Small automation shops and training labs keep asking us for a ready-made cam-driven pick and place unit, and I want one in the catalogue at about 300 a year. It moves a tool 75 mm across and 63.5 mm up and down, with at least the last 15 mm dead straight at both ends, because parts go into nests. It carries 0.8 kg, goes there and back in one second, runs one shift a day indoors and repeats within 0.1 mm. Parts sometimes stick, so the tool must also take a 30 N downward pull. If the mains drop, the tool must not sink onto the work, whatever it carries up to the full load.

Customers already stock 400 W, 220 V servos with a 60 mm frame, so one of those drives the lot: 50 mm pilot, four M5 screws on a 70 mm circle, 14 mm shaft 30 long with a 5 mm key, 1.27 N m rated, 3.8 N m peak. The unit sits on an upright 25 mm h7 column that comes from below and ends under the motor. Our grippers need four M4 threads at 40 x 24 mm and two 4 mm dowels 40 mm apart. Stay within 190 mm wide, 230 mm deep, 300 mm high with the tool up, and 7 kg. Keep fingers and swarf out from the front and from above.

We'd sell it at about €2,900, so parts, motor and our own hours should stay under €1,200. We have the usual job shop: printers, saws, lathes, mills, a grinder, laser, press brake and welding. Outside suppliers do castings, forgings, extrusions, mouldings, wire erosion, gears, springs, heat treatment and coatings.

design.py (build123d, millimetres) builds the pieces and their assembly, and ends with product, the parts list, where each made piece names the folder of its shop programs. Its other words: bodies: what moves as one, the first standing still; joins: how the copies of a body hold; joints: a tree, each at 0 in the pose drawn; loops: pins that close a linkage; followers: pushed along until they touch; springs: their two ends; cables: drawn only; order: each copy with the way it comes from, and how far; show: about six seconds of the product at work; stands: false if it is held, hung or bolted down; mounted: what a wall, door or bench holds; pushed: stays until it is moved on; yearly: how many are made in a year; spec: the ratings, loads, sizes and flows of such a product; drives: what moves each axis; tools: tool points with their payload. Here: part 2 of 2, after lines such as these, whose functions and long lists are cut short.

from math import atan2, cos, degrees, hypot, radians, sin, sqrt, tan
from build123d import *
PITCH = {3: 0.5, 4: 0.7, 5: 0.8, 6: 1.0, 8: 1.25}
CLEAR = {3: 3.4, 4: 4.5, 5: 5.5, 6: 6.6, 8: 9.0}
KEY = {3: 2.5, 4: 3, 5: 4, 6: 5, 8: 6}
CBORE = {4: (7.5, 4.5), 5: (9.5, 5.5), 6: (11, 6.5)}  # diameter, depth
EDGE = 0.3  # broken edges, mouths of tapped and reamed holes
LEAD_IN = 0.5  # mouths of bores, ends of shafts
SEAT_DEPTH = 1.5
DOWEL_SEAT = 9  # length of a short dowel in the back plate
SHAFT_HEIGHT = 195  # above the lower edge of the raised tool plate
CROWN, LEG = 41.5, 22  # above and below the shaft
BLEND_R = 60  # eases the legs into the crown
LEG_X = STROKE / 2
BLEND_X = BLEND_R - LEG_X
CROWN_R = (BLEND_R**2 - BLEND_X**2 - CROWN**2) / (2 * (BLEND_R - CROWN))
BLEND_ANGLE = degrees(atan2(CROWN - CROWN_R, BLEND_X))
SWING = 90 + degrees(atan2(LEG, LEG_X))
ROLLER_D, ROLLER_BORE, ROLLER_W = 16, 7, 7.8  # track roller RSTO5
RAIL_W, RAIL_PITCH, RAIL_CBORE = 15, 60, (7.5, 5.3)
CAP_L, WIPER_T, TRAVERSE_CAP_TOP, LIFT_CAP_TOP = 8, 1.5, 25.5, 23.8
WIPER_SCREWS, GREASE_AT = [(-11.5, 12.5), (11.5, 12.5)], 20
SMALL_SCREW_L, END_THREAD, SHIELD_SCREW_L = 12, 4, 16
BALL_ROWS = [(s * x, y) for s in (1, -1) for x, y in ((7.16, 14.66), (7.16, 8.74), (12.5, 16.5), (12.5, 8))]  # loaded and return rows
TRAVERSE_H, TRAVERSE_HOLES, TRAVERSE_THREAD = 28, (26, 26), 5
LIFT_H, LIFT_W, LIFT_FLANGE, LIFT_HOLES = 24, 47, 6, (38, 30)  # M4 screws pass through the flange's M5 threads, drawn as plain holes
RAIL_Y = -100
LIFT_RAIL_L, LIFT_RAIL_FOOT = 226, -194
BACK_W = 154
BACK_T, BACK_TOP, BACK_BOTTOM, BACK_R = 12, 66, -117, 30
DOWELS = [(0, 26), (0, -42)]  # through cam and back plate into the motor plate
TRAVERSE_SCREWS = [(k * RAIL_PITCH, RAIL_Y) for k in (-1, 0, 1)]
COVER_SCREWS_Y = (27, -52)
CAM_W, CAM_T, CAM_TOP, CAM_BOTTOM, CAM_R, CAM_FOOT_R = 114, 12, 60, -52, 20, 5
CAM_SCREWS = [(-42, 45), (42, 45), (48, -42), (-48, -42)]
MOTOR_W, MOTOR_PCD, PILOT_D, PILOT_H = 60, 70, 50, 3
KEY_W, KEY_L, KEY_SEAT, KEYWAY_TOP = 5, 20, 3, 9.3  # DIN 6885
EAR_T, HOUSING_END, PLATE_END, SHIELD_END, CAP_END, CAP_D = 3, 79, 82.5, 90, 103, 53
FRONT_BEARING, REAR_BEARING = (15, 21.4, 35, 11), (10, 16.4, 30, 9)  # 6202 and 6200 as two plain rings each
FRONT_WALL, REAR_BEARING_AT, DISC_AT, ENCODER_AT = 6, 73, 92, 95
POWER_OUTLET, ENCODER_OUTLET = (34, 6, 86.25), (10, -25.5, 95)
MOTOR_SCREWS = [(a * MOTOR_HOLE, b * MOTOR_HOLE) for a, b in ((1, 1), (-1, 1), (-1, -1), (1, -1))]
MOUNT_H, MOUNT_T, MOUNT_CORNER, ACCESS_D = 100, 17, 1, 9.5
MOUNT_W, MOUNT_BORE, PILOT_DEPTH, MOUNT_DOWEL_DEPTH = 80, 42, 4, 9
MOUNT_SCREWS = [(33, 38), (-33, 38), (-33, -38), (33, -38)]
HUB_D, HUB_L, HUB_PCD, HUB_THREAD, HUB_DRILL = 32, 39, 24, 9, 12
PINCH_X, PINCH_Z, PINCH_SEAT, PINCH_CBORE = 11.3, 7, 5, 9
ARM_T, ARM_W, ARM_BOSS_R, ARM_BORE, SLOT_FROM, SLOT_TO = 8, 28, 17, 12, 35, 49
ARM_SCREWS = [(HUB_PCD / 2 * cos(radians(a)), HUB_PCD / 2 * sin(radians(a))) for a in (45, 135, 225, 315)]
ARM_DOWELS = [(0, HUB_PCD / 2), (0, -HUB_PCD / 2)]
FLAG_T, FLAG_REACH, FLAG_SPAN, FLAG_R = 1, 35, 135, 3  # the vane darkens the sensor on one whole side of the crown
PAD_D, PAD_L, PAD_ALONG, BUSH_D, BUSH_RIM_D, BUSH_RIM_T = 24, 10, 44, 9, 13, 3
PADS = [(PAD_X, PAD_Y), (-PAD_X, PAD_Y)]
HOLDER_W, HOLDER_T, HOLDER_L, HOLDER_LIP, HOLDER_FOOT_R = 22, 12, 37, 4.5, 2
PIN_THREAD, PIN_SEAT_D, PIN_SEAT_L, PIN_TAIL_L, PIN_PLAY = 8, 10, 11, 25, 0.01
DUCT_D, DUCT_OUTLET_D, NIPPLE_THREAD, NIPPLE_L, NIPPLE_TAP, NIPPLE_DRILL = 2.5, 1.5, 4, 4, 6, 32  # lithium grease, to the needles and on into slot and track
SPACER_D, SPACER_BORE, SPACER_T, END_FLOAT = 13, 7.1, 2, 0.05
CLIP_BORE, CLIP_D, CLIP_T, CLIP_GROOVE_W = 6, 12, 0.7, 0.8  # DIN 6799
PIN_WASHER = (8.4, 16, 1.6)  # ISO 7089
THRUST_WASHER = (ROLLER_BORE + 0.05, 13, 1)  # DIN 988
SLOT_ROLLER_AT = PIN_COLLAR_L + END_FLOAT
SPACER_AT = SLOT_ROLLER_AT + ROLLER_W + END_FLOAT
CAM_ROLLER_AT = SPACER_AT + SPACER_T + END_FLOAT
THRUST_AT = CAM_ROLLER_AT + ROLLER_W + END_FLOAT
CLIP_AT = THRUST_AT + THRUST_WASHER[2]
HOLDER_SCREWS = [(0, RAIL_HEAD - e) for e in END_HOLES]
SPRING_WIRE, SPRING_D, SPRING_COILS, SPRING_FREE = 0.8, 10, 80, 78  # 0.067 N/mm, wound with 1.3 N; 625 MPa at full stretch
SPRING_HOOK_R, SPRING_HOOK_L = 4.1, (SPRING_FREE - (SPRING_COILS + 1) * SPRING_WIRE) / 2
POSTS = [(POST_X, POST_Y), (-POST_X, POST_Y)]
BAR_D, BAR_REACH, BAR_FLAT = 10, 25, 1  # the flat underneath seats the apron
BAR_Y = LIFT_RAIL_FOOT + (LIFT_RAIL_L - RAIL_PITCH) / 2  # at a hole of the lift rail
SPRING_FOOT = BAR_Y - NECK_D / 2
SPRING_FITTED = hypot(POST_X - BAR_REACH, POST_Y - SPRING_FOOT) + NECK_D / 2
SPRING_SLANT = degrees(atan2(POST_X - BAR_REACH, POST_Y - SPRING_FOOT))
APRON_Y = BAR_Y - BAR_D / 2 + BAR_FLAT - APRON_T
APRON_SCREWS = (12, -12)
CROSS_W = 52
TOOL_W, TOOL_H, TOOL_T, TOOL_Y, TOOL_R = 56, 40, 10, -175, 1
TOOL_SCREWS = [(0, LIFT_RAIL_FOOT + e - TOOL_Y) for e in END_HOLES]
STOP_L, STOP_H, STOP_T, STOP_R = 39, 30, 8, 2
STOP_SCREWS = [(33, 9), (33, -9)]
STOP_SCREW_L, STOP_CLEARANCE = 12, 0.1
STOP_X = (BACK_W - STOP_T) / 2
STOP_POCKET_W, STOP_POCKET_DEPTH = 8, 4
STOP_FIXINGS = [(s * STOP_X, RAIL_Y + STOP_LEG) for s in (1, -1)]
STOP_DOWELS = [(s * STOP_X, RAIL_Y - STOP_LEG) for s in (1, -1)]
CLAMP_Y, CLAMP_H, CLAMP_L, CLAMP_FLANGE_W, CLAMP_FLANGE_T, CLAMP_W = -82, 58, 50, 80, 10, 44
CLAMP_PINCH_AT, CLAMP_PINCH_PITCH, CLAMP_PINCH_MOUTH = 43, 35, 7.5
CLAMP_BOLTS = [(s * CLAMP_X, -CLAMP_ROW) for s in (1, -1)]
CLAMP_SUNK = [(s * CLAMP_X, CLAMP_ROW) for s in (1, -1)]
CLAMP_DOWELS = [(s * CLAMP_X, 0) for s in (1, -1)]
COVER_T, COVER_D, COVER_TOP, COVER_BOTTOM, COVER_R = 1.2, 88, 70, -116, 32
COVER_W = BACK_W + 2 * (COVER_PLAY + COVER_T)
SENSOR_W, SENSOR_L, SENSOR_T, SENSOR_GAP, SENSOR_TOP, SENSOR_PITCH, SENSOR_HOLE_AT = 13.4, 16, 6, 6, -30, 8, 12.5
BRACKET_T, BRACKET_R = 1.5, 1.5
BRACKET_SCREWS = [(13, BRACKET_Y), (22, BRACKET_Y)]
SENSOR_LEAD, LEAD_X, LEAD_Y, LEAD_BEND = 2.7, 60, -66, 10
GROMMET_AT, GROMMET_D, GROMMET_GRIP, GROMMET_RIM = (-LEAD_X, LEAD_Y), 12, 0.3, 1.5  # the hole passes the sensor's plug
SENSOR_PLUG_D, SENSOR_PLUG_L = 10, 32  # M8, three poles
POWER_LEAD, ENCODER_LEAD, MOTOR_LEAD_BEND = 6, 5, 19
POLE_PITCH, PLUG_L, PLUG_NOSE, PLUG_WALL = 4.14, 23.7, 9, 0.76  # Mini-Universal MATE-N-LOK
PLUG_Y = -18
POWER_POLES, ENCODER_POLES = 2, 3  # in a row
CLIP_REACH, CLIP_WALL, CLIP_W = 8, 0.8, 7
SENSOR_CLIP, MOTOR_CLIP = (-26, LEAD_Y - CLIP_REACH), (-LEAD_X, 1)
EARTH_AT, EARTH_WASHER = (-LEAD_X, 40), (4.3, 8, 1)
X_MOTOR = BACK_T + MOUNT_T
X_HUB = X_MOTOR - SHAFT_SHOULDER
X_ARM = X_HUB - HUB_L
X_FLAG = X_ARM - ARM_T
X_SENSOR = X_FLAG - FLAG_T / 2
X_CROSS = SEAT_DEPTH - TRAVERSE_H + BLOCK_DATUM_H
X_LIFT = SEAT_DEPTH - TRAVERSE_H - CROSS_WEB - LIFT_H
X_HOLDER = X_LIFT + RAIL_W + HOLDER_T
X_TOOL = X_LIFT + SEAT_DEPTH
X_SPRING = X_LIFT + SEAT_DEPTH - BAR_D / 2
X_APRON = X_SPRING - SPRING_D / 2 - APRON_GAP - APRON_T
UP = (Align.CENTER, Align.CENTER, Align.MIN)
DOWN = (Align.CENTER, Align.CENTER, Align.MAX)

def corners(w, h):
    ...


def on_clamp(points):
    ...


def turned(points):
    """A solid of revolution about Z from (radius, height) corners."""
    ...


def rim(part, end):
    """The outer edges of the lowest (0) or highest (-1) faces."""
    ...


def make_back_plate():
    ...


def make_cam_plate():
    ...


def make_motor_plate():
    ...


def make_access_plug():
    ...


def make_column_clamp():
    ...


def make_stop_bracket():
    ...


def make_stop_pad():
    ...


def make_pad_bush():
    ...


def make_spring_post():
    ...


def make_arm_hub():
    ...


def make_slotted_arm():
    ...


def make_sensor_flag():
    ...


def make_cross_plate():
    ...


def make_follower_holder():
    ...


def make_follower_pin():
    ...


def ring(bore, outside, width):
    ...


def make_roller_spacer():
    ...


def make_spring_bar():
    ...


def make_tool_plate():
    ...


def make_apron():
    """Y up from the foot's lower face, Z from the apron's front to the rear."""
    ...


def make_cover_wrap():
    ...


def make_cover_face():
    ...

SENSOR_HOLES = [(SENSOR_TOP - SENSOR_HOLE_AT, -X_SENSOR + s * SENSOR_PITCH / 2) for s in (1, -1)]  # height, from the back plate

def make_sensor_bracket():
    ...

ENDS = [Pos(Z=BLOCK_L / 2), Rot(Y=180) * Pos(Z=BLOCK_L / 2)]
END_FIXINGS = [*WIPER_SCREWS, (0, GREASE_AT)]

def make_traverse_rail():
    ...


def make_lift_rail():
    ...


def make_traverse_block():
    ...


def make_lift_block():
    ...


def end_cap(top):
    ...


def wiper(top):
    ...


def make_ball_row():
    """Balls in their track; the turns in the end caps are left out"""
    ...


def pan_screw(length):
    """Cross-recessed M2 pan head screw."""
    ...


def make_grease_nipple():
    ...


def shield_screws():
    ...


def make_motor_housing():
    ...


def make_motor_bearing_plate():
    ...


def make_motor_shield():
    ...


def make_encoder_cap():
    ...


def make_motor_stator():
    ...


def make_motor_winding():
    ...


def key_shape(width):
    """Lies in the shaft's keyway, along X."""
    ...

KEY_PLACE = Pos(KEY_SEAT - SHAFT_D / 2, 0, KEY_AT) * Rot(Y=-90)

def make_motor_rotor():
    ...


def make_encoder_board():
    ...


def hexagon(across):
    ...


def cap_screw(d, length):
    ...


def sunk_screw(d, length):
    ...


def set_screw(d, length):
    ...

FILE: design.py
def button_screw(d, length):
    with BuildPart() as part:
        with BuildSketch(Plane.XZ):
            with BuildLine():
                Polyline((0.39 * d, 0.55 * d), (0, 0.55 * d), (0, -length), (0.38 * d, -length), (d / 2, 0.12 * d - length), (d / 2, 0), (0.95 * d, 0), (0.95 * d, 0.08 * d))
                RadiusArc((0.95 * d, 0.08 * d), (0.39 * d, 0.55 * d), -1.1 * d)
            make_face()
        revolve(axis=Axis.Z)
        extrude(Pos(Z=0.55 * d) * hexagon(KEY[d - 1]), -0.33 * d, mode=Mode.SUBTRACT)
    return part.part


def nut(d, across, height, collar=0):
    with BuildPart() as part:
        extrude(hexagon(across), height)
        add(turned([(0, 0), (across / 2, 0), (0.58 * across, 0.06 * across), (0.58 * across, height - 0.06 * across), (across / 2, height), (0, height)]), mode=Mode.INTERSECT)
        if collar:
            with Locations((0, 0, height)):
                Cone(0.47 * across, 0.4 * across, collar, align=UP)
        Hole(d / 2)
    return part.part


def dowel(d, length):
    with BuildPart() as part:
        Cylinder(d / 2, length, align=UP)
        chamfer(part.edges().filter_by(GeomType.CIRCLE), d / 10)
    return part.part


def make_track_roller():
    with BuildPart() as part:
        add(ring(ROLLER_BORE, ROLLER_D, ROLLER_W))
        chamfer(rim(part, 0) + rim(part, -1), EDGE)
    return part.part


def make_pin_nipple():
    r = NIPPLE_THREAD / 2
    with BuildPart() as part:
        add(turned([(0, -NIPPLE_L), (r - EDGE, -NIPPLE_L), (r, EDGE - NIPPLE_L), (r, 0), (1.7, 0), (1.7, 4), (2.5, 4.8), (2.5, 5.8), (1.4, 7), (0, 7)]))
        extrude(hexagon(6), 2.5)
        Hole(DUCT_OUTLET_D / 2)
    return part.part


def spring_hook():
    """The inside of the hook touches the origin; its leg rises along Z to the coils."""
    r = SPRING_HOOK_R + SPRING_WIRE / 2
    with BuildPart() as part:
        with BuildLine(Plane.XZ):
            bow = CenterArc((0, SPRING_HOOK_R), r, 180, 180)
            Line(bow @ 1, (r, SPRING_HOOK_L))
        with BuildSketch(Plane.XY.offset(SPRING_HOOK_L)):
            with Locations((r, 0)):
                Circle(SPRING_WIRE / 2)
        sweep()
    return part.part


def make_lift_spring():
    """As fitted, along Z, with its hooks at right angles; the coils are a plain sleeve"""
    with BuildPart() as part:
        with Locations((0, 0, SPRING_HOOK_L)):
            add(ring(2 * SPRING_HOOK_R - 0.2, SPRING_D, SPRING_FITTED - 2 * SPRING_HOOK_L))
        with Locations(Pos(), Pos(Z=SPRING_FITTED) * Rot(Z=90) * Rot(X=180)):
            add(spring_hook())
    return part.part


def make_roller_clip():
    with BuildPart() as part:
        with BuildSketch():
            Circle(CLIP_D / 2)
            Circle(CLIP_BORE / 2, mode=Mode.SUBTRACT)
            Rectangle(CLIP_D, 0.88 * CLIP_BORE, align=(Align.MIN, Align.CENTER), mode=Mode.SUBTRACT)
        extrude(amount=CLIP_T)
    return part.part


def make_home_sensor():
    """The fork opens toward Y; its two holes run along Z."""
    with BuildPart() as part:
        with BuildSketch():
            Rectangle(SENSOR_W, SENSOR_L, align=(Align.CENTER, Align.MAX))
            chamfer(vertices().group_by(Axis.Y)[-1], 1)
            Rectangle(SENSOR_GAP, 2 * SENSOR_GAP + 1, mode=Mode.SUBTRACT)
            with Locations([(s * SENSOR_PITCH / 2, -SENSOR_HOLE_AT) for s in (1, -1)]):
                Circle(1.6, mode=Mode.SUBTRACT)
        extrude(amount=SENSOR_T / 2, both=True)
    return part.part


def cable_clip(lead):
    """The screw stands at the origin; the lead runs along X."""
    r = lead / 2
    with BuildPart() as part:
        with BuildSketch(Plane.YZ):
            with Locations((CLIP_REACH, r + CLIP_WALL)):
                Circle(r + CLIP_WALL)
            with Locations((-CLIP_W / 2, 0)):
                Rectangle(CLIP_REACH + CLIP_W / 2, 2 * CLIP_WALL, align=(Align.MIN, Align.MIN))
            with Locations((CLIP_REACH, r + CLIP_WALL)):
                Circle(r, mode=Mode.SUBTRACT)
        extrude(amount=CLIP_W / 2, both=True)
        Hole(CLEAR[3] / 2)
    return part.part


def make_grommet():
    """A rim in front of the back plate and a barb behind it; its slit is drawn shut"""
    r, bore = (GROMMET_D + GROMMET_GRIP) / 2, SENSOR_LEAD / 2
    return turned([
        (bore, -BACK_T - GROMMET_RIM), (r - LEAD_IN, -BACK_T - GROMMET_RIM), (r + LEAD_IN, -BACK_T), (r, -BACK_T), (r, 0),
        (r + GROMMET_RIM, 0), (r + GROMMET_RIM, GROMMET_RIM), (bore, GROMMET_RIM)])


def plug_width(poles):
    return poles * POLE_PITCH + 2 * PLUG_WALL


def motor_plug(poles):
    """The lead enters at the origin, the keyed noses point down, and the latch stands toward X."""
    w = plug_width(poles)
    with BuildPart() as part:
        Box(w, w, PLUG_L - PLUG_NOSE, align=DOWN)
        with BuildSketch(Plane.XY.offset(PLUG_NOSE - PLUG_L)):
            with GridLocations(POLE_PITCH, POLE_PITCH, poles, poles):
                Rectangle(3.4, 3.4)
            chamfer(vertices().group_by(Axis.X)[0], 0.9)
            with GridLocations(POLE_PITCH, POLE_PITCH, poles, poles):
                Circle(1.1, mode=Mode.SUBTRACT)
        extrude(amount=-PLUG_NOSE)
        with BuildSketch(Plane.XZ):
            with Locations((w / 2, 0)):
                Polygon((0, -10), (1.8, -10), (1.8, -4), (3, -4), (3, -21), (1, -19), (1.8, -19), (1.8, -12), (0, -12), align=None)
        extrude(amount=2, both=True)
    return part.part


def make_sensor_plug():
    """The lead enters at the origin and the pins point down."""
    r, end = SENSOR_PLUG_D / 2, -SENSOR_PLUG_L
    with BuildPart() as part:
        add(turned([(0, 0), (SENSOR_LEAD / 2 + 1, 0), (r - 1, -8), (r - 1, -19), (r, -19), (r, -25), (4, -25), (4, end), (2.8, end), (2.8, end + 6), (0, end + 6)]))
        with Locations([(x, y, end + 6) for x, y in ((1.7, 0), (-1.7, 0), (0, 1.7))]):
            Cylinder(0.5, 5, align=DOWN)
    return part.part


# ---------------------------------------------------------------- places


def at(x, y=0, z=0):
    """A point by its height above the motor shaft."""
    return [x, y, SHAFT_HEIGHT + z]


def place(point, z_dir, x_dir):
    return Location(Plane(origin=tuple(point), x_dir=x_dir, z_dir=z_dir))


def front(x, across=0, up=0):
    """A piece whose Z points to the front; its X points to the near side."""
    return place(at(x, -across, up), (-1, 0, 0), (0, -1, 0))


def rear(x, across=0, up=0):
    """A piece whose Z points to the rear; its X points to the far side."""
    return place(at(x, across, up), (1, 0, 0), (0, 1, 0))


def side(x, y, up, way):
    """A piece whose Z points along y."""
    return place(at(x, y, up), (0, way, 0), (-way, 0, 0))


MOTOR = rear(X_MOTOR)
TRAVERSE = place(at(SEAT_DEPTH, 0, RAIL_Y), (0, 1, 0), (0, 0, -1))
LIFT_BLOCK = place(at(X_LIFT, 0, RAIL_Y), (0, 0, -1), (0, 1, 0))
PIN = rear(X_HOLDER, 0, CROWN)
SPRINGS = [Pos(*at(X_SPRING, s * BAR_REACH, SPRING_FOOT)) * Rot(X=-s * SPRING_SLANT) for s in (-1, 1)]
POWER_Y, ENCODER_Y = LEAD_X - CLIP_REACH, LEAD_X + CLIP_REACH
POWER_PLUG = at(BACK_T + plug_width(POWER_POLES) / 2, POWER_Y, PLUG_Y)
ENCODER_PLUG = at(BACK_T + plug_width(ENCODER_POLES) / 2, ENCODER_Y, PLUG_Y)
SENSOR_PLUG = at(BACK_T + GROMMET_RIM + LEAD_BEND, LEAD_X, LEAD_Y - LEAD_BEND)
WIPERS = [end * Pos(Z=CAP_L) for end in ENDS]
WIPER_FIXINGS = [w * Pos(x, y, WIPER_T) for w in WIPERS for x, y in WIPER_SCREWS] + [WIPERS[1] * Pos(0, GREASE_AT, WIPER_T)]
NIPPLE = WIPERS[0] * Pos(0, GREASE_AT, WIPER_T)
STOP_SCREW_Y = LEG_X + CROSS_W / 2 + STOP_CLEARANCE + STOP_SCREW_L

if __name__ == "__main__":
    m3x8, m4x12, m4x16, m4x25 = cap_screw(3, 8), cap_screw(4, 12), cap_screw(4, 16), cap_screw(4, 25)
    m5x12, m5x16, m5x20 = cap_screw(5, 12), cap_screw(5, 16), cap_screw(5, 20)
    ball_row, small_screw, nipple = make_ball_row(), pan_screw(SMALL_SCREW_L), make_grease_nipple()
    stop_bracket, stop_pad, pad_bush, roller = make_stop_bracket(), make_stop_pad(), make_pad_bush(), make_track_roller()
    assembly = Compound(children=[
        front(BACK_T) * make_back_plate(),  # Back plate-1
        front(0) * make_cam_plate(),  # Cam plate-1
        *[front(BACK_T + MOUNT_DOWEL_DEPTH - 1, *p) * dowel(5, 28) for p in DOWELS],  # Cam dowel
        *[front(CBORE[5][1] - CAM_T, *p) * m5x16 for p in CAM_SCREWS],  # Cam screw
        *[front(-CAM_T, *p) * stop_pad for p in PADS],  # Stop pad
        *[front(-CAM_T, *p) * pad_bush for p in PADS],  # Pad bush
        *[front(-CAM_T - PAD_L - BUSH_RIM_T, *p) * cap_screw(5, 35) for p in PADS],  # Pad screw
        TRAVERSE * make_traverse_rail(),  # Traverse rail-1
        *[front(SEAT_DEPTH - RAIL_W + RAIL_CBORE[1], *p) * m4x16 for p in TRAVERSE_SCREWS],  # Rail screw
        *[side(0, s * STOP_X - STOP_T / 2, RAIL_Y, 1) * stop_bracket for s in (-1, 1)],  # Stop bracket
        *[front(DOWEL_SEAT, *p) * dowel(3, 16) for p in STOP_DOWELS],  # Bracket dowel
        *[rear(BACK_T - STOP_POCKET_DEPTH, *p) * m4x16 for p in STOP_FIXINGS],  # Bracket screw
        *[side(-x, s * STOP_SCREW_Y, RAIL_Y + y, s) * set_screw(6, STOP_SCREW_L) for s in (-1, 1) for x, y in STOP_SCREWS],  # Stop screw
        *[side(-x, s * (BACK_W / 2 - STOP_T), RAIL_Y + y, -s) * Rot(Z=30) * nut(6, 10, 3) for s in (-1, 1) for x, y in STOP_SCREWS],  # Stop nut
        rear(BACK_T) * make_motor_plate(),  # Motor plate-1
        Pos(*at(X_HUB - PINCH_Z, PINCH_X, MOUNT_H / 2)) * make_access_plug(),  # Access plug-1
        *[rear(X_MOTOR - CBORE[5][1], *p) * m5x20 for p in MOUNT_SCREWS],  # Plate screw
        rear(BACK_T, 0, CLAMP_Y) * make_column_clamp(),  # Column clamp-1
        *[rear(BACK_T - DOWEL_SEAT, *p) * dowel(5, 16) for p in on_clamp(CLAMP_DOWELS)],  # Clamp dowel
        *[rear(BACK_T + CLAMP_FLANGE_T, *p) * cap_screw(8, 18) for p in on_clamp(CLAMP_BOLTS)],  # Clamp bolt
        *[rear(BACK_T + CLAMP_FLANGE_T, *p) * sunk_screw(6, 20) for p in on_clamp(CLAMP_SUNK)],  # Clamp screw
        *[side(BACK_T + CLAMP_PINCH_AT, CLAMP_W / 2 - CBORE[6][1], CLAMP_Y + s * CLAMP_PINCH_PITCH / 2, 1) * cap_screw(6, 30) for s in (1, -1)],  # Pinch screw
        MOTOR * make_motor_housing(),  # Motor housing-1
        MOTOR * make_motor_bearing_plate(),  # Motor bearing plate-1
        MOTOR * make_motor_shield(),  # Motor shield-1
        MOTOR * make_encoder_cap(),  # Encoder cap-1
        *[MOTOR * p * pan_screw(SHIELD_SCREW_L) for p in shield_screws()],  # Shield screw
        MOTOR * make_motor_stator(),  # Motor stator-1
        MOTOR * make_motor_winding(),  # Motor winding-1
        MOTOR * make_motor_rotor(),  # Motor rotor-1
        MOTOR * ring(*FRONT_BEARING[:2], FRONT_BEARING[3]),  # Front bearing inner ring-1
        MOTOR * ring(FRONT_BEARING[1] + 0.1, *FRONT_BEARING[2:]),  # Front bearing outer ring-1
        MOTOR * Pos(Z=REAR_BEARING_AT) * ring(*REAR_BEARING[:2], REAR_BEARING[3]),  # Rear bearing inner ring-1
        MOTOR * Pos(Z=REAR_BEARING_AT) * ring(REAR_BEARING[1] + 0.1, *REAR_BEARING[2:]),  # Rear bearing outer ring-1
        MOTOR * Pos(Z=DISC_AT) * ring(REAR_BEARING[0] - 2, 34, 1),  # Encoder disc-1
        MOTOR * make_encoder_board(),  # Encoder board-1
        *[rear(X_MOTOR + EAR_T, *p) * m5x12 for p in MOTOR_SCREWS],  # Motor screw
        MOTOR * KEY_PLACE * key_shape(KEY_W - 0.02),  # Shaft key-1
        front(X_HUB) * make_arm_hub(),  # Arm hub-1
        Pos(*at(X_HUB - PINCH_Z, PINCH_X, PINCH_SEAT)) * m5x16,  # Hub screw-1
        *[front(X_ARM + HUB_THREAD - LEAD_IN, *p) * dowel(4, 16) for p in ARM_DOWELS],  # Arm dowel
        front(X_ARM) * make_slotted_arm(),  # Slotted arm-1
        front(X_FLAG) * make_sensor_flag(),  # Sensor flag-1
        *[front(X_FLAG - FLAG_T, *p) * m4x16 for p in ARM_SCREWS],  # Arm screw
        TRAVERSE * make_traverse_block(),  # Traverse block-1
        *[TRAVERSE * p * end_cap(TRAVERSE_CAP_TOP) for p in ENDS],  # Traverse end cap
        *[TRAVERSE * p * wiper(TRAVERSE_CAP_TOP) for p in WIPERS],  # Traverse wiper
        *[TRAVERSE * p * small_screw for p in WIPER_FIXINGS],  # Traverse wiper screw
        TRAVERSE * NIPPLE * nipple,  # Traverse nipple-1
        *[TRAVERSE * Pos(*p) * ball_row for p in BALL_ROWS],  # Traverse ball row
        front(X_CROSS, 0, RAIL_Y) * make_cross_plate(),  # Cross plate-1
        *[front(X_LIFT + LIFT_H + CBORE[4][1], x, RAIL_Y + y) * m4x12 for x, y in corners(*TRAVERSE_HOLES)],  # Cross screw
        LIFT_BLOCK * make_lift_block(),  # Lift block-1
        *[LIFT_BLOCK * p * end_cap(LIFT_CAP_TOP) for p in ENDS],  # Lift end cap
        *[LIFT_BLOCK * p * wiper(LIFT_CAP_TOP) for p in WIPERS],  # Lift wiper
        *[LIFT_BLOCK * p * small_screw for p in WIPER_FIXINGS],  # Lift wiper screw
        LIFT_BLOCK * NIPPLE * nipple,  # Lift nipple-1
        *[LIFT_BLOCK * Pos(*p) * ball_row for p in BALL_ROWS],  # Lift ball row
        *[front(X_LIFT + LIFT_H - LIFT_FLANGE, x, RAIL_Y + y) * m4x16 for x, y in corners(*LIFT_HOLES)],  # Block screw
        LIFT_BLOCK * Pos(Z=RAIL_Y - LIFT_RAIL_FOOT - LIFT_RAIL_L / 2) * make_lift_rail(),  # Lift rail-1
        front(X_HOLDER, 0, CROWN) * make_follower_holder(),  # Follower holder-1
        *[front(X_LIFT, x, CROWN + y) * m4x25 for x, y in HOLDER_SCREWS],  # Holder screw
        PIN * make_follower_pin(),  # Follower pin-1
        front(X_HOLDER - HOLDER_T, 0, CROWN) * ring(*PIN_WASHER),  # Pin washer-1
        front(X_HOLDER - HOLDER_T - PIN_WASHER[2], 0, CROWN) * nut(PIN_THREAD, 13, 6.8, 2.4),  # Pin nut-1
        PIN * Pos(Z=SLOT_ROLLER_AT) * roller,  # Slot roller-1
        PIN * Pos(Z=SPACER_AT) * make_roller_spacer(),  # Roller spacer-1
        PIN * Pos(Z=CAM_ROLLER_AT) * roller,  # Cam roller-1
        PIN * Pos(Z=THRUST_AT) * ring(*THRUST_WASHER),  # Thrust washer-1
        PIN * Pos(Z=CLIP_AT + END_FLOAT) * make_roller_clip(),  # Roller clip-1
        front(X_HOLDER - PIN_TAIL_L, 0, CROWN) * make_pin_nipple(),  # Pin nipple-1
        side(X_SPRING, 0, BAR_Y, -1) * make_spring_bar(),  # Spring bar-1
        rear(X_APRON, 0, APRON_Y) * make_apron(),  # Apron-1
        *[Pos(*at(X_SPRING, y, APRON_Y)) * Rot(X=180) * cap_screw(3, 6) for y in APRON_SCREWS],  # Apron screw
        rear(X_LIFT + RAIL_W - RAIL_CBORE[1], 0, BAR_Y) * m4x16,  # Bar screw-1
        *[front(0, *p) * make_spring_post() for p in POSTS],  # Spring post
        *[p * make_lift_spring() for p in SPRINGS],  # Lift spring
        front(X_TOOL, 0, TOOL_Y) * make_tool_plate(),  # Tool plate-1
        *[rear(X_LIFT + RAIL_W - RAIL_CBORE[1], x, TOOL_Y + y) * m4x16 for x, y in TOOL_SCREWS],  # Tool screw
        front(0) * make_sensor_bracket(),  # Sensor bracket-1
        *[front(-BRACKET_T, *p) * m3x8 for p in BRACKET_SCREWS],  # Sensor bracket screw
        side(X_SENSOR, 0, SENSOR_TOP, 1) * make_home_sensor(),  # Home sensor-1
        *[side(-z, SENSOR_T / 2, y, 1) * cap_screw(3, 12) for y, z in SENSOR_HOLES],  # Sensor screw
        *[side(-z, -SENSOR_T / 2 - BRACKET_T, y, -1) * Rot(Z=30) * nut(3, 5.5, 2.4) for y, z in SENSOR_HOLES],  # Sensor nut
        Pos(*SENSOR_PLUG) * make_sensor_plug(),  # Sensor plug-1
        front(0, *GROMMET_AT) * make_grommet(),  # Grommet-1
        front(0, *SENSOR_CLIP) * cable_clip(SENSOR_LEAD),  # Sensor lead clip-1
        front(-2 * CLIP_WALL, *SENSOR_CLIP) * m3x8,  # Clip screw-1
        Pos(*POWER_PLUG) * motor_plug(POWER_POLES),  # Power plug-1
        Pos(*ENCODER_PLUG) * motor_plug(ENCODER_POLES),  # Encoder plug-1
        rear(BACK_T, LEAD_X, MOTOR_CLIP[1]) * Rot(Z=90) * cable_clip(POWER_LEAD),  # Power lead clip-1
        rear(BACK_T + 2 * CLIP_WALL, LEAD_X, MOTOR_CLIP[1]) * Rot(Z=-90) * cable_clip(ENCODER_LEAD),  # Encoder lead clip-1
        rear(BACK_T + 4 * CLIP_WALL, LEAD_X, MOTOR_CLIP[1]) * m3x8,  # Clip screw-2
        rear(BACK_T, LEAD_X, EARTH_AT[1]) * ring(*EARTH_WASHER),  # Earth washer-1
        rear(BACK_T + EARTH_WASHER[2], LEAD_X, EARTH_AT[1]) * cap_screw(4, 10),  # Earth screw-1
        front(BACK_T) * make_cover_wrap(),  # Cover wrap-1
        front(BACK_T - COVER_D + COVER_T) * make_cover_face(),  # Cover face-1
        *[side(BACK_T / 2, s * COVER_W / 2, y, s) * button_screw(4, 8) for s in (-1, 1) for y in COVER_SCREWS_Y],  # Cover screw
    ])


def copies(name, count):
    return [f"{name}-{k + 1}" for k in range(count)]


def made(name, material, finish):
    return {name: {"folder": name.lower().replace(" ", "_"), "material": material, "finish": finish}}


def thread(male, d, pitch, start, end):
    return {"male": male, "d": d, "pitch": pitch, "from": list(start), "to": list(end)}


def block_pieces(name, bought, grams, threads):
    threads = threads + [thread(False, 2, 0.4, (end * Pos(*p)).position, (end * Pos(*p, -END_THREAD)).position) for end in ENDS for p in END_FIXINGS]
    shank = [thread(True, 2, 0.4, (0, 0, 0), (0, 0, -SMALL_SCREW_L))]
    return {
        f"{name} block": {"bought": bought, "material": "bearing steel 100Cr6", "finish": "steel", "grams": grams, "threads": threads},
        f"{name} end cap": {"bought": bought, "material": "acetal (POM)", "finish": "#12a857 plastic", "grams": 4},
        f"{name} wiper": {"bought": bought, "material": "rubber NBR", "finish": "#d8141e plastic", "grams": 1},
        f"{name} wiper screw": {"bought": bought, "material": "steel C45", "finish": "blackened steel" if name == "Traverse" else "steel", "grams": 0.3, "threads": shank},
        f"{name} nipple": {"bought": bought, "material": "brass C360", "finish": "chrome", "grams": 1, "threads": shank},
        f"{name} ball row": {"bought": bought, "material": "bearing steel 100Cr6", "finish": "chrome", "grams": 1.3},
    }


def block_copies(name):
    return [c for part, count in (("block", 1), ("end cap", 2), ("wiper", 2), ("wiper screw", 5), ("nipple", 1), ("ball row", 8)) for c in copies(f"{name} {part}", count)]


def put(names, way, travel):
    return {"put": names, "from": way, "travel": travel}


def roller_radius(angle):
    """How far from the shaft the groove holds the roller at this angle of the arm."""
    across, up = abs(sin(radians(angle))), cos(radians(angle))
    if up <= 0:
        return LEG_X / across
    blend = sqrt(BLEND_R**2 - (BLEND_X * up) ** 2) - BLEND_X * across
    if blend * up < BLEND_R * sin(radians(BLEND_ANGLE)):
        return blend
    return sqrt(CROWN_R**2 - ((CROWN - CROWN_R) * across) ** 2) + (CROWN - CROWN_R) * up


def dwell(angle, seconds=0.25):
    return {"move": {"swing": angle, "slot": roller_radius(angle) - CROWN}, "seconds": seconds, "steady": True}


def transfer(start, end, seconds):
    """One move of the servo, easing in and out, in steps of 2 degrees on average."""
    steps = round(abs(end - start) / 2)
    return [dwell(start + (end - start) * (1 - cos(radians(180 * (k + 1) / steps))) / 2, seconds / steps) for k in range(steps)]


ALU, RED, BLACK, POWDER = "aluminium 6061-T6", "#cc0a1a anodised aluminium", "#1c1a1d anodised aluminium", "#1c1a1d paint"
SERVO = "AC servo motor, 60 mm frame, 220 V 400 W, 1.27 N m, high inertia, with 17-bit encoder, leads and plugs"
SENSOR = "slotted optical sensor PM-U25, 24 V 15 mA, NPN, with lead and M8 plug"
SERVO_PARTS = {  # material, finish, grams
    "Motor housing": ("aluminium A380", "aluminium", 235),
    "Motor bearing plate": ("aluminium A380", "aluminium", 30),
    "Motor shield": ("aluminium A380", "black paint", 35),
    "Encoder cap": ("PA6-GF30", "black plastic", 15),
    "Motor stator": ("electrical steel M270-35A", "steel", 250),
    "Motor winding": ("copper", "copper", 135),
    "Motor rotor": ("steel C45", "steel", 430),
    "Front bearing inner ring": ("bearing steel 100Cr6", "steel", 13),
    "Front bearing outer ring": ("bearing steel 100Cr6", "steel", 32),
    "Rear bearing inner ring": ("bearing steel 100Cr6", "steel", 9),
    "Rear bearing outer ring": ("bearing steel 100Cr6", "steel", 23),
    "Encoder disc": ("glass", "clear", 2),
    "Encoder board": ("FR4", "green plastic", 7),
    "Power plug": ("PA6", "white plastic", 3),
    "Encoder plug": ("PA6", "white plastic", 4),
}
SERVO_THREADS = {"Motor housing": [thread(False, 2, 0.4, (p * Pos(Z=HOUSING_END - SHIELD_END)).position, (p * Pos(Z=-SHIELD_SCREW_L - 2)).position) for p in shield_screws()]}
FASTENERS = {
    "Cam dowel": "ISO2338 5x28", "Cam screw": "ISO4762 M5x16", "Pad screw": "ISO4762 M5x35", "Rail screw": "ISO4762 M4x16",
    "Bracket dowel": "ISO2338 3x16", "Bracket screw": "ISO4762 M4x16", "Stop screw": "ISO4026 M6x12", "Stop nut": "ISO4035 M6",
    "Plate screw": "ISO4762 M5x20", "Clamp dowel": "ISO2338 5x16", "Clamp bolt": "ISO4762 M8x18", "Clamp screw": "ISO10642 M6x20",
    "Pinch screw": "ISO4762 M6x30", "Motor screw": "ISO4762 M5x12", "Hub screw": "ISO4762 M5x16", "Arm dowel": "ISO2338 4x16",
    "Arm screw": "ISO4762 M4x16", "Cross screw": "ISO4762 M4x12", "Block screw": "ISO4762 M4x16", "Holder screw": "ISO4762 M4x25",
    "Pin washer": "ISO7089 M8", "Pin nut": "ISO7040 M8", "Roller clip": "DIN6799 6", "Tool screw": "ISO4762 M4x16", "Bar screw": "ISO4762 M4x16",
    "Sensor bracket screw": "ISO4762 M3x8", "Sensor screw": "ISO4762 M3x12", "Clip screw": "ISO4762 M3x8",
    "Sensor nut": "ISO4032 M3", "Shield screw": "ISO7045 M2x16", "Earth screw": "ISO4762 M4x10", "Apron screw": "ISO4762 M3x6", "Cover screw": "ISO7380 M4x8",
}
ROLLER = {"bought": "needle track roller RSTO5, 7 x 16 x 7.8", "material": "bearing steel 100Cr6", "finish": "steel", "grams": 8.5}
FRONT, REAR, NEAR, FAR, ABOVE, BELOW = [-1, 0, 0], [1, 0, 0], [0, -1, 0], [0, 1, 0], [0, 0, 1], [0, 0, -1]
ROLLER_POINT = at(X_ARM - ARM_T / 2, 0, CROWN)
SENSOR_LEAD_X = -(SENSOR_LEAD / 2 + CLIP_WALL)
CLIP_TOP, CLIP_FOOT = MOTOR_CLIP[1] + CLIP_W / 2, MOTOR_CLIP[1] - CLIP_W / 2

def down_to_plug(x, plug):
    """A motor lead comes forward, turns down through its clip and ends in its plug."""
    y = plug[1]
    return [["frame", at(x + MOTOR_LEAD_BEND, y, CLIP_TOP + MOTOR_LEAD_BEND), FRONT], ["frame", at(x, y, CLIP_TOP), BELOW], ["frame", at(x, y, CLIP_FOOT), BELOW], ["frame", plug, BELOW]]


product = {
    "name": "Cam-driven pick and place unit",
    "yearly": 300,
    "pieces": {
        **made("Back plate", ALU, BLACK),
        **made("Cam plate", "wear steel 450 HB", "steel"),
        **made("Motor plate", ALU, RED),
        **made("Access plug", "TPU", "black plastic"),
        **made("Column clamp", ALU, "aluminium"),
        **made("Stop bracket", "mild steel S235", "blackened steel"),
        **made("Stop pad", "TPU", "#d9a520 plastic"),
        **made("Pad bush", "free-cutting steel 11SMnPb30", "blackened steel"),
        **made("Arm hub", "steel C45", "blackened steel"),
        **made("Slotted arm", "alloy steel 42CrMo4", "blackened steel"),
        **made("Sensor flag", "steel DC01", "blackened steel"),
        **made("Cross plate", ALU, "aluminium"),
        **made("Follower holder", "steel C45", "blackened steel"),
        **made("Follower pin", "case-hardening steel 16MnCr5", "steel"),
        **made("Roller spacer", "phosphor bronze", "bronze"),
        **made("Tool plate", ALU, RED),
        **made("Spring post", "free-cutting steel 11SMnPb30", "blackened steel"),
        **made("Spring bar", "free-cutting steel 11SMnPb30", "blackened steel"),
        **made("Apron", ALU, BLACK),
        **made("Cover wrap", "steel DC01", POWDER),
        **made("Cover face", "steel DC01", POWDER),
        **made("Sensor bracket", "steel DC01", "blackened steel"),
        **{name: {"bought": SERVO, "material": m, "finish": f, "grams": g, "threads": SERVO_THREADS.get(name, [])} for name, (m, f, g) in SERVO_PARTS.items()},
        "Shaft key": {"bought": "parallel key DIN 6885 A 5x5x20", "material": "steel C45", "finish": "steel", "grams": 3.7},
        "Traverse rail": {"bought": "profile rail HGR15, 154 long", "material": "hardened shaft steel", "finish": "steel", "grams": 220},
        "Lift rail": {"bought": "profile rail HGR15, 226 long, with two more end holes", "material": "hardened shaft steel", "finish": "steel", "grams": 315},
        **block_pieces("Traverse", "linear guide block HGH15CA", 157, [thread(False, 4, PITCH[4], (x, TRAVERSE_H, z), (x, TRAVERSE_H - TRAVERSE_THREAD, z)) for x, z in corners(*TRAVERSE_HOLES)]),
        **block_pieces("Lift", "linear guide block HGW15CC", 147, []),
        "Slot roller": ROLLER,
        "Cam roller": ROLLER,
        "Thrust washer": {"bought": "hardened shim ring DIN 988 7x13x1", "material": "steel C45", "finish": "steel", "grams": 0.7},
        "Pin nipple": {"bought": "straight grease nipple M4", "material": "brass C360", "finish": "brass", "grams": 1.3,
                       "threads": [thread(True, NIPPLE_THREAD, PITCH[NIPPLE_THREAD], (0, 0, 0), (0, 0, -NIPPLE_L))]},
        "Lift spring": {"bought": f"extension spring {SPRING_WIRE} x {SPRING_D} x {SPRING_FREE}, {SPRING_COILS} coils, with hooks", "material": "spring steel", "finish": "steel", "grams": 9.4},
        "Home sensor": {"bought": SENSOR, "material": "PBT-GF30", "finish": "black plastic", "grams": 4},
        "Sensor plug": {"bought": SENSOR, "material": "PA6", "finish": "black plastic", "grams": 6},
        **{f"{name} lead clip": {"bought": f"nylon P-clip for a {d} mm cable", "material": "PA6", "finish": "white plastic", "grams": 0.4}
           for name, d in (("Sensor", SENSOR_LEAD), ("Power", POWER_LEAD), ("Encoder", ENCODER_LEAD))},
        "Grommet": {"bought": "slit rubber grommet for a 12 mm hole in a 12 mm wall", "material": "rubber NBR", "finish": "black rubber", "grams": 2},
        "Earth washer": {"bought": "serrated washer DIN 6798 A 4.3", "material": "steel C45", "finish": "zinc steel", "grams": 0.2},
        **{name: {"bought": size, "finish": "blackened steel" if name in ("Pinch screw", "Shield screw") else "zinc steel" if name.endswith(("screw", "bolt", "nut")) else "steel"} for name, size in FASTENERS.items()},
    },
    "bodies": {
        "frame": ["Back plate-1"],
        "arm": ["Motor rotor-1", "Front bearing inner ring-1", "Rear bearing inner ring-1", "Encoder disc-1", "Shaft key-1", "Arm hub-1", "Hub screw-1",
                *copies("Arm dowel", 2), "Slotted arm-1", "Sensor flag-1", *copies("Arm screw", 4)],
        "carriage": [*block_copies("Traverse"), "Cross plate-1", *copies("Cross screw", 4), *block_copies("Lift"), *copies("Block screw", 4)],
        "slide": ["Lift rail-1", "Follower holder-1", *copies("Holder screw", 2), "Follower pin-1", "Pin washer-1", "Pin nut-1", "Roller spacer-1",
                  "Thrust washer-1", "Roller clip-1", "Pin nipple-1", "Spring bar-1", "Bar screw-1", "Apron-1", *copies("Apron screw", 2), "Tool plate-1", *copies("Tool screw", 2)],
        "rollers": ["Slot roller-1", "Cam roller-1"],  # each also spins on the pin, at its own rate
    },
    # Every screw but the pinch, stop and earth screws goes in with medium threadlocker, which is not listed as a join
    "joins": [
        ["Cover face-1", "Cover wrap-1", "weld"],  # TIG corner seam, dressed flush
        ["Arm hub-1", "Motor rotor-1", "clamp"],
        ["Access plug-1", "Motor plate-1", "press"],
        *[[c, "Back plate-1", "press"] for c in copies("Cam dowel", 2) + copies("Bracket dowel", 2) + copies("Clamp dowel", 2) + ["Grommet-1"]],
    ],
    # The ranges are the working stroke; the pads and stop screws stand just beyond it
    "joints": [
        {"name": "swing", "type": "hinge", "on": "frame", "moves": "arm", "at": at(X_MOTOR), "axis": [1, 0, 0], "range": [-SWING, SWING]},
        {"name": "traverse", "type": "slide", "on": "frame", "moves": "carriage", "at": at(-RAIL_W / 2, 0, RAIL_Y), "axis": [0, 1, 0], "range": [-LEG_X, LEG_X]},
        {"name": "lift", "type": "slide", "on": "carriage", "moves": "slide", "at": at(X_LIFT + RAIL_W / 2, 0, RAIL_Y), "axis": [0, 0, 1], "range": [-CROWN - LEG, 0]},
        {"name": "slot", "type": "slide", "on": "arm", "moves": "rollers", "at": ROLLER_POINT, "axis": [0, 0, 1], "range": [LEG_X - CROWN, hypot(LEG_X, LEG) - CROWN]},
    ],
    "loops": [{"between": ["rollers", "slide"], "at": ROLLER_POINT, "axis": [1, 0, 0]}],
    "followers": [{"joint": "slot", "between": ["Cam roller-1", "Cam plate-1"], "pushed": True}],  # a closed track that guides the roller both ways
    "springs": [{"copy": copy, "from": ["slide", list(p.position)], "to": ["frame", list((p * Pos(Z=SPRING_FITTED)).position)]} for copy, p in zip(copies("Lift spring", 2), SPRINGS)],
    # Direct drive; "speed" is the drive's set limit. One cycle a second takes 950 deg/s. The springs help to brake and to start each move,
    # so the empty slide asks most: 0.55 N m rms, and 0.85 N m to hold it at a station (0.46 with 0.8 kg).
    # Rotor (0.57 kg cm2), hub and arm turn as one, 1.8 kg cm2; the loaded slides behind the rollers' play add up to 35, 19 times as much.
    # At the stations the springs take up that play.
    "drives": [{"joint": "swing", "by": ["Motor stator-1", "Motor rotor-1"], "rated": 1.27, "peak": 3.8, "speed": 1200, "brake": False}],
    "tools": [{"on": "Tool plate-1", "at": at(X_TOOL - TOOL_T, 0, TOOL_Y), "payload_kg": 0.8}],
    # Supply, all from the cabinet, whose cables and sockets are left out:
    #   motor: U, V, W and earth from the 400 W servo drive, 220 V, 2.8 A rated, 8.4 A peak, behind a 6 A breaker; four-pole plug, 4 x 0.75 mm2 lead
    #   encoder: 5 V, 0.2 A and RS-485 from the drive's feedback port; nine-pole plug, lead of two shielded pairs
    #   home sensor: 24 V, 15 mA, NPN output to the drive's origin input; M8 plug, three-core lead.
    #     Dark or clear tells on which side of the crown the arm stands, so homing always runs upward, to the vane's edge
    #   earth: the motor's case through its lead; the frame by the machine's bonding wire under the earth screw, whose thread is bare
    #   mains loss: the drive is set to brake the arm at once at 3.8 N m, on the charge left in its capacitors
    #   stop button and guard switch: stop category 1. A safety relay has the drive ramp to rest, and 0.3 s later drops its enable and mains contactor.
    #     The drive then shorts the windings, which damps the slide as the springs raise it; there is no holding brake and no fan
    "cables": [
        {"d": POWER_LEAD, "finish": "black rubber", "through": [
            ["frame", at(X_MOTOR + POWER_OUTLET[2], *POWER_OUTLET[:2]), FAR],
            ["frame", at(X_MOTOR + POWER_OUTLET[2] - MOTOR_LEAD_BEND, POWER_OUTLET[0] + MOTOR_LEAD_BEND, POWER_OUTLET[1]), FRONT],
            *down_to_plug(BACK_T + CLIP_WALL + POWER_LEAD / 2, POWER_PLUG)]},
        {"d": ENCODER_LEAD, "finish": "grey rubber", "through": [
            ["frame", at(X_MOTOR + ENCODER_OUTLET[2], *ENCODER_OUTLET[:2]), FAR],
            ["frame", at(X_MOTOR + ENCODER_OUTLET[2], ENCODER_Y - MOTOR_LEAD_BEND, ENCODER_OUTLET[1]), FAR],
            ["frame", at(X_MOTOR + ENCODER_OUTLET[2] - MOTOR_LEAD_BEND, ENCODER_Y, ENCODER_OUTLET[1]), FRONT],
            *down_to_plug(BACK_T + 3 * CLIP_WALL + ENCODER_LEAD / 2, ENCODER_PLUG)]},
        {"d": SENSOR_LEAD, "finish": "black rubber", "through": [
            ["frame", at(X_SENSOR, 0, SENSOR_TOP - SENSOR_L), BELOW],
            ["frame", at(X_SENSOR / 2, LEAD_BEND / 2, LEAD_Y + 2), [1, 1, -0.5]],
            ["frame", at(SENSOR_LEAD_X, -SENSOR_CLIP[0] - CLIP_W / 2, LEAD_Y), FAR],
            ["frame", at(SENSOR_LEAD_X, -SENSOR_CLIP[0] + CLIP_W / 2, LEAD_Y), FAR],
            ["frame", at(-GROMMET_RIM - LEAD_BEND, LEAD_X - LEAD_BEND, LEAD_Y), FAR],
            ["frame", at(-GROMMET_RIM, LEAD_X, LEAD_Y), REAR],
            ["frame", at(BACK_T + GROMMET_RIM, LEAD_X, LEAD_Y), REAR],
            ["frame", SENSOR_PLUG, BELOW]]},
    ],
    "order": [
        {"put": ["Back plate-1"]},
        put(copies("Cam dowel", 2), FRONT, 35),
        put(["Cam plate-1"], FRONT, 20),
        put(copies("Cam screw", 4), FRONT, 25),
        put(copies("Stop pad", 2), FRONT, 15),
        put(copies("Pad bush", 2), FRONT, 15),
        put(copies("Pad screw", 2), FRONT, 35),
        put(["Traverse rail-1"], FRONT, 20),
        put(copies("Rail screw", 3), FRONT, 30),
        put(block_copies("Traverse"), NEAR, 120),
        put(["Cross plate-1"], FRONT, 20),
        put(copies("Cross screw", 4), FRONT, 20),
        put(copies("Bracket dowel", 2), FRONT, 20),
        put(copies("Stop bracket", 2), FRONT, 45),
        put(copies("Bracket screw", 2), REAR, 25),
        put(["Stop screw-1", "Stop screw-2"], NEAR, 20),
        put(["Stop screw-3", "Stop screw-4"], FAR, 20),
        {"put": ["Stop nut-1", "Stop nut-2"], "path": [[0, 8, 0], [-30, 0, 0]]},
        {"put": ["Stop nut-3", "Stop nut-4"], "path": [[0, -8, 0], [-30, 0, 0]]},
        put(["Motor plate-1"], REAR, 20),
        put(copies("Plate screw", 4), REAR, 30),
        {"group": "motor", "steps": [{"put": [f"{name}-1" for name in SERVO_PARTS]}, put(copies("Shield screw", 4), REAR, 20), put(["Shaft key-1"], NEAR, 15)]},
        put(["@motor"], REAR, 40),  # its plugs hang on their leads
        put(copies("Motor screw", 4), REAR, 110),
        put(["Arm hub-1"], FRONT, 45),
        put(["Hub screw-1"], ABOVE, 85),
        put(["Access plug-1"], ABOVE, 15),
        put(copies("Arm dowel", 2), FRONT, 15),
        put(["Slotted arm-1"], FRONT, 20),
        put(["Sensor flag-1"], FRONT, 15),
        put(copies("Arm screw", 4), FRONT, 25),
        {"group": "sensor", "steps": [{"put": ["Sensor bracket-1"]}, put(["Home sensor-1"], FAR, 15), put(copies("Sensor screw", 2), FAR, 15), put(copies("Sensor nut", 2), NEAR, 10)]},
        {"put": ["@sensor"], "path": [[0, 0, -7], [-45, 0, 0]]},
        put(copies("Sensor bracket screw", 2), FRONT, 35),
        put(["Sensor plug-1"], REAR, 20),  # it comes through the grommet's hole on its lead
        put(["Grommet-1", "Sensor lead clip-1"], FRONT, 20),
        put(["Clip screw-1"], FRONT, 20),
        put(block_copies("Lift"), FRONT, 30),  # on its keeper, which the rail pushes out
        put(copies("Block screw", 4), FRONT, 35),
        {"group": "follower", "steps": [
            {"put": ["Follower holder-1"]},
            put(["Follower pin-1"], REAR, 30),
            put(["Pin washer-1"], FRONT, 15),
            put(["Pin nut-1"], FRONT, 15),
            put(["Pin nipple-1"], FRONT, 10),
            put(["Slot roller-1"], REAR, 25),
            put(["Roller spacer-1"], REAR, 15),
            put(["Cam roller-1"], REAR, 15),
            put(["Thrust washer-1"], REAR, 10),
            put(["Roller clip-1"], NEAR, 15)]},
        put(["@follower"], FRONT, 45),
        {"group": "lift", "steps": [
            {"put": ["Lift rail-1"]},
            put(["Tool plate-1", "Spring bar-1"], FRONT, 15),
            put([*copies("Tool screw", 2), "Bar screw-1"], REAR, 30)]},
        put(["@lift"], BELOW, 175),
        put(copies("Holder screw", 2), FRONT, 30),
        put(copies("Spring post", 2), FRONT, 15),
        put(copies("Lift spring", 2), FRONT, 20),
        put(["Apron-1"], FRONT, 15),
        put(copies("Apron screw", 2), BELOW, 20),
        put(["Power lead clip-1", "Earth washer-1"], REAR, 15),
        put(["Encoder lead clip-1"], REAR, 15),
        put(["Clip screw-2", "Earth screw-1"], REAR, 20),
        put(copies("Clamp dowel", 2), REAR, 20),
        put(["Column clamp-1"], REAR, 30),
        put(copies("Clamp bolt", 2) + copies("Clamp screw", 2), REAR, 50),
        put(copies("Pinch screw", 2), FAR, 40),
        {"group": "cover", "steps": [{"put": ["Cover wrap-1"]}, put(["Cover face-1"], FRONT, 10)]},
        put(["@cover"], FRONT, 95),
        put(["Cover screw-1", "Cover screw-2"], NEAR, 15),
        put(["Cover screw-3", "Cover screw-4"], FAR, 15),
    ],
    "show": [*transfer(0, SWING, 0.75), dwell(SWING), *transfer(SWING, -SWING, 1.25), dwell(-SWING), *transfer(-SWING, SWING, 1), dwell(SWING),
             *transfer(SWING, -SWING, 1.25), dwell(-SWING), *transfer(-SWING, 0, 0.75)],
    "stands": False,
    "mounted": ["Column clamp-1"],
    "spec": {
        "grams": 5400,
        "volts": 220,
        "watts": 400,
        "mates": [["Motor plate-1", f"PCD {MOTOR_PCD}"]],
        "loads": [{"on": "Tool plate-1", "newtons": 30, "way": BELOW}, {"joint": "swing", "newton_metres": 3.8}],
    },
}
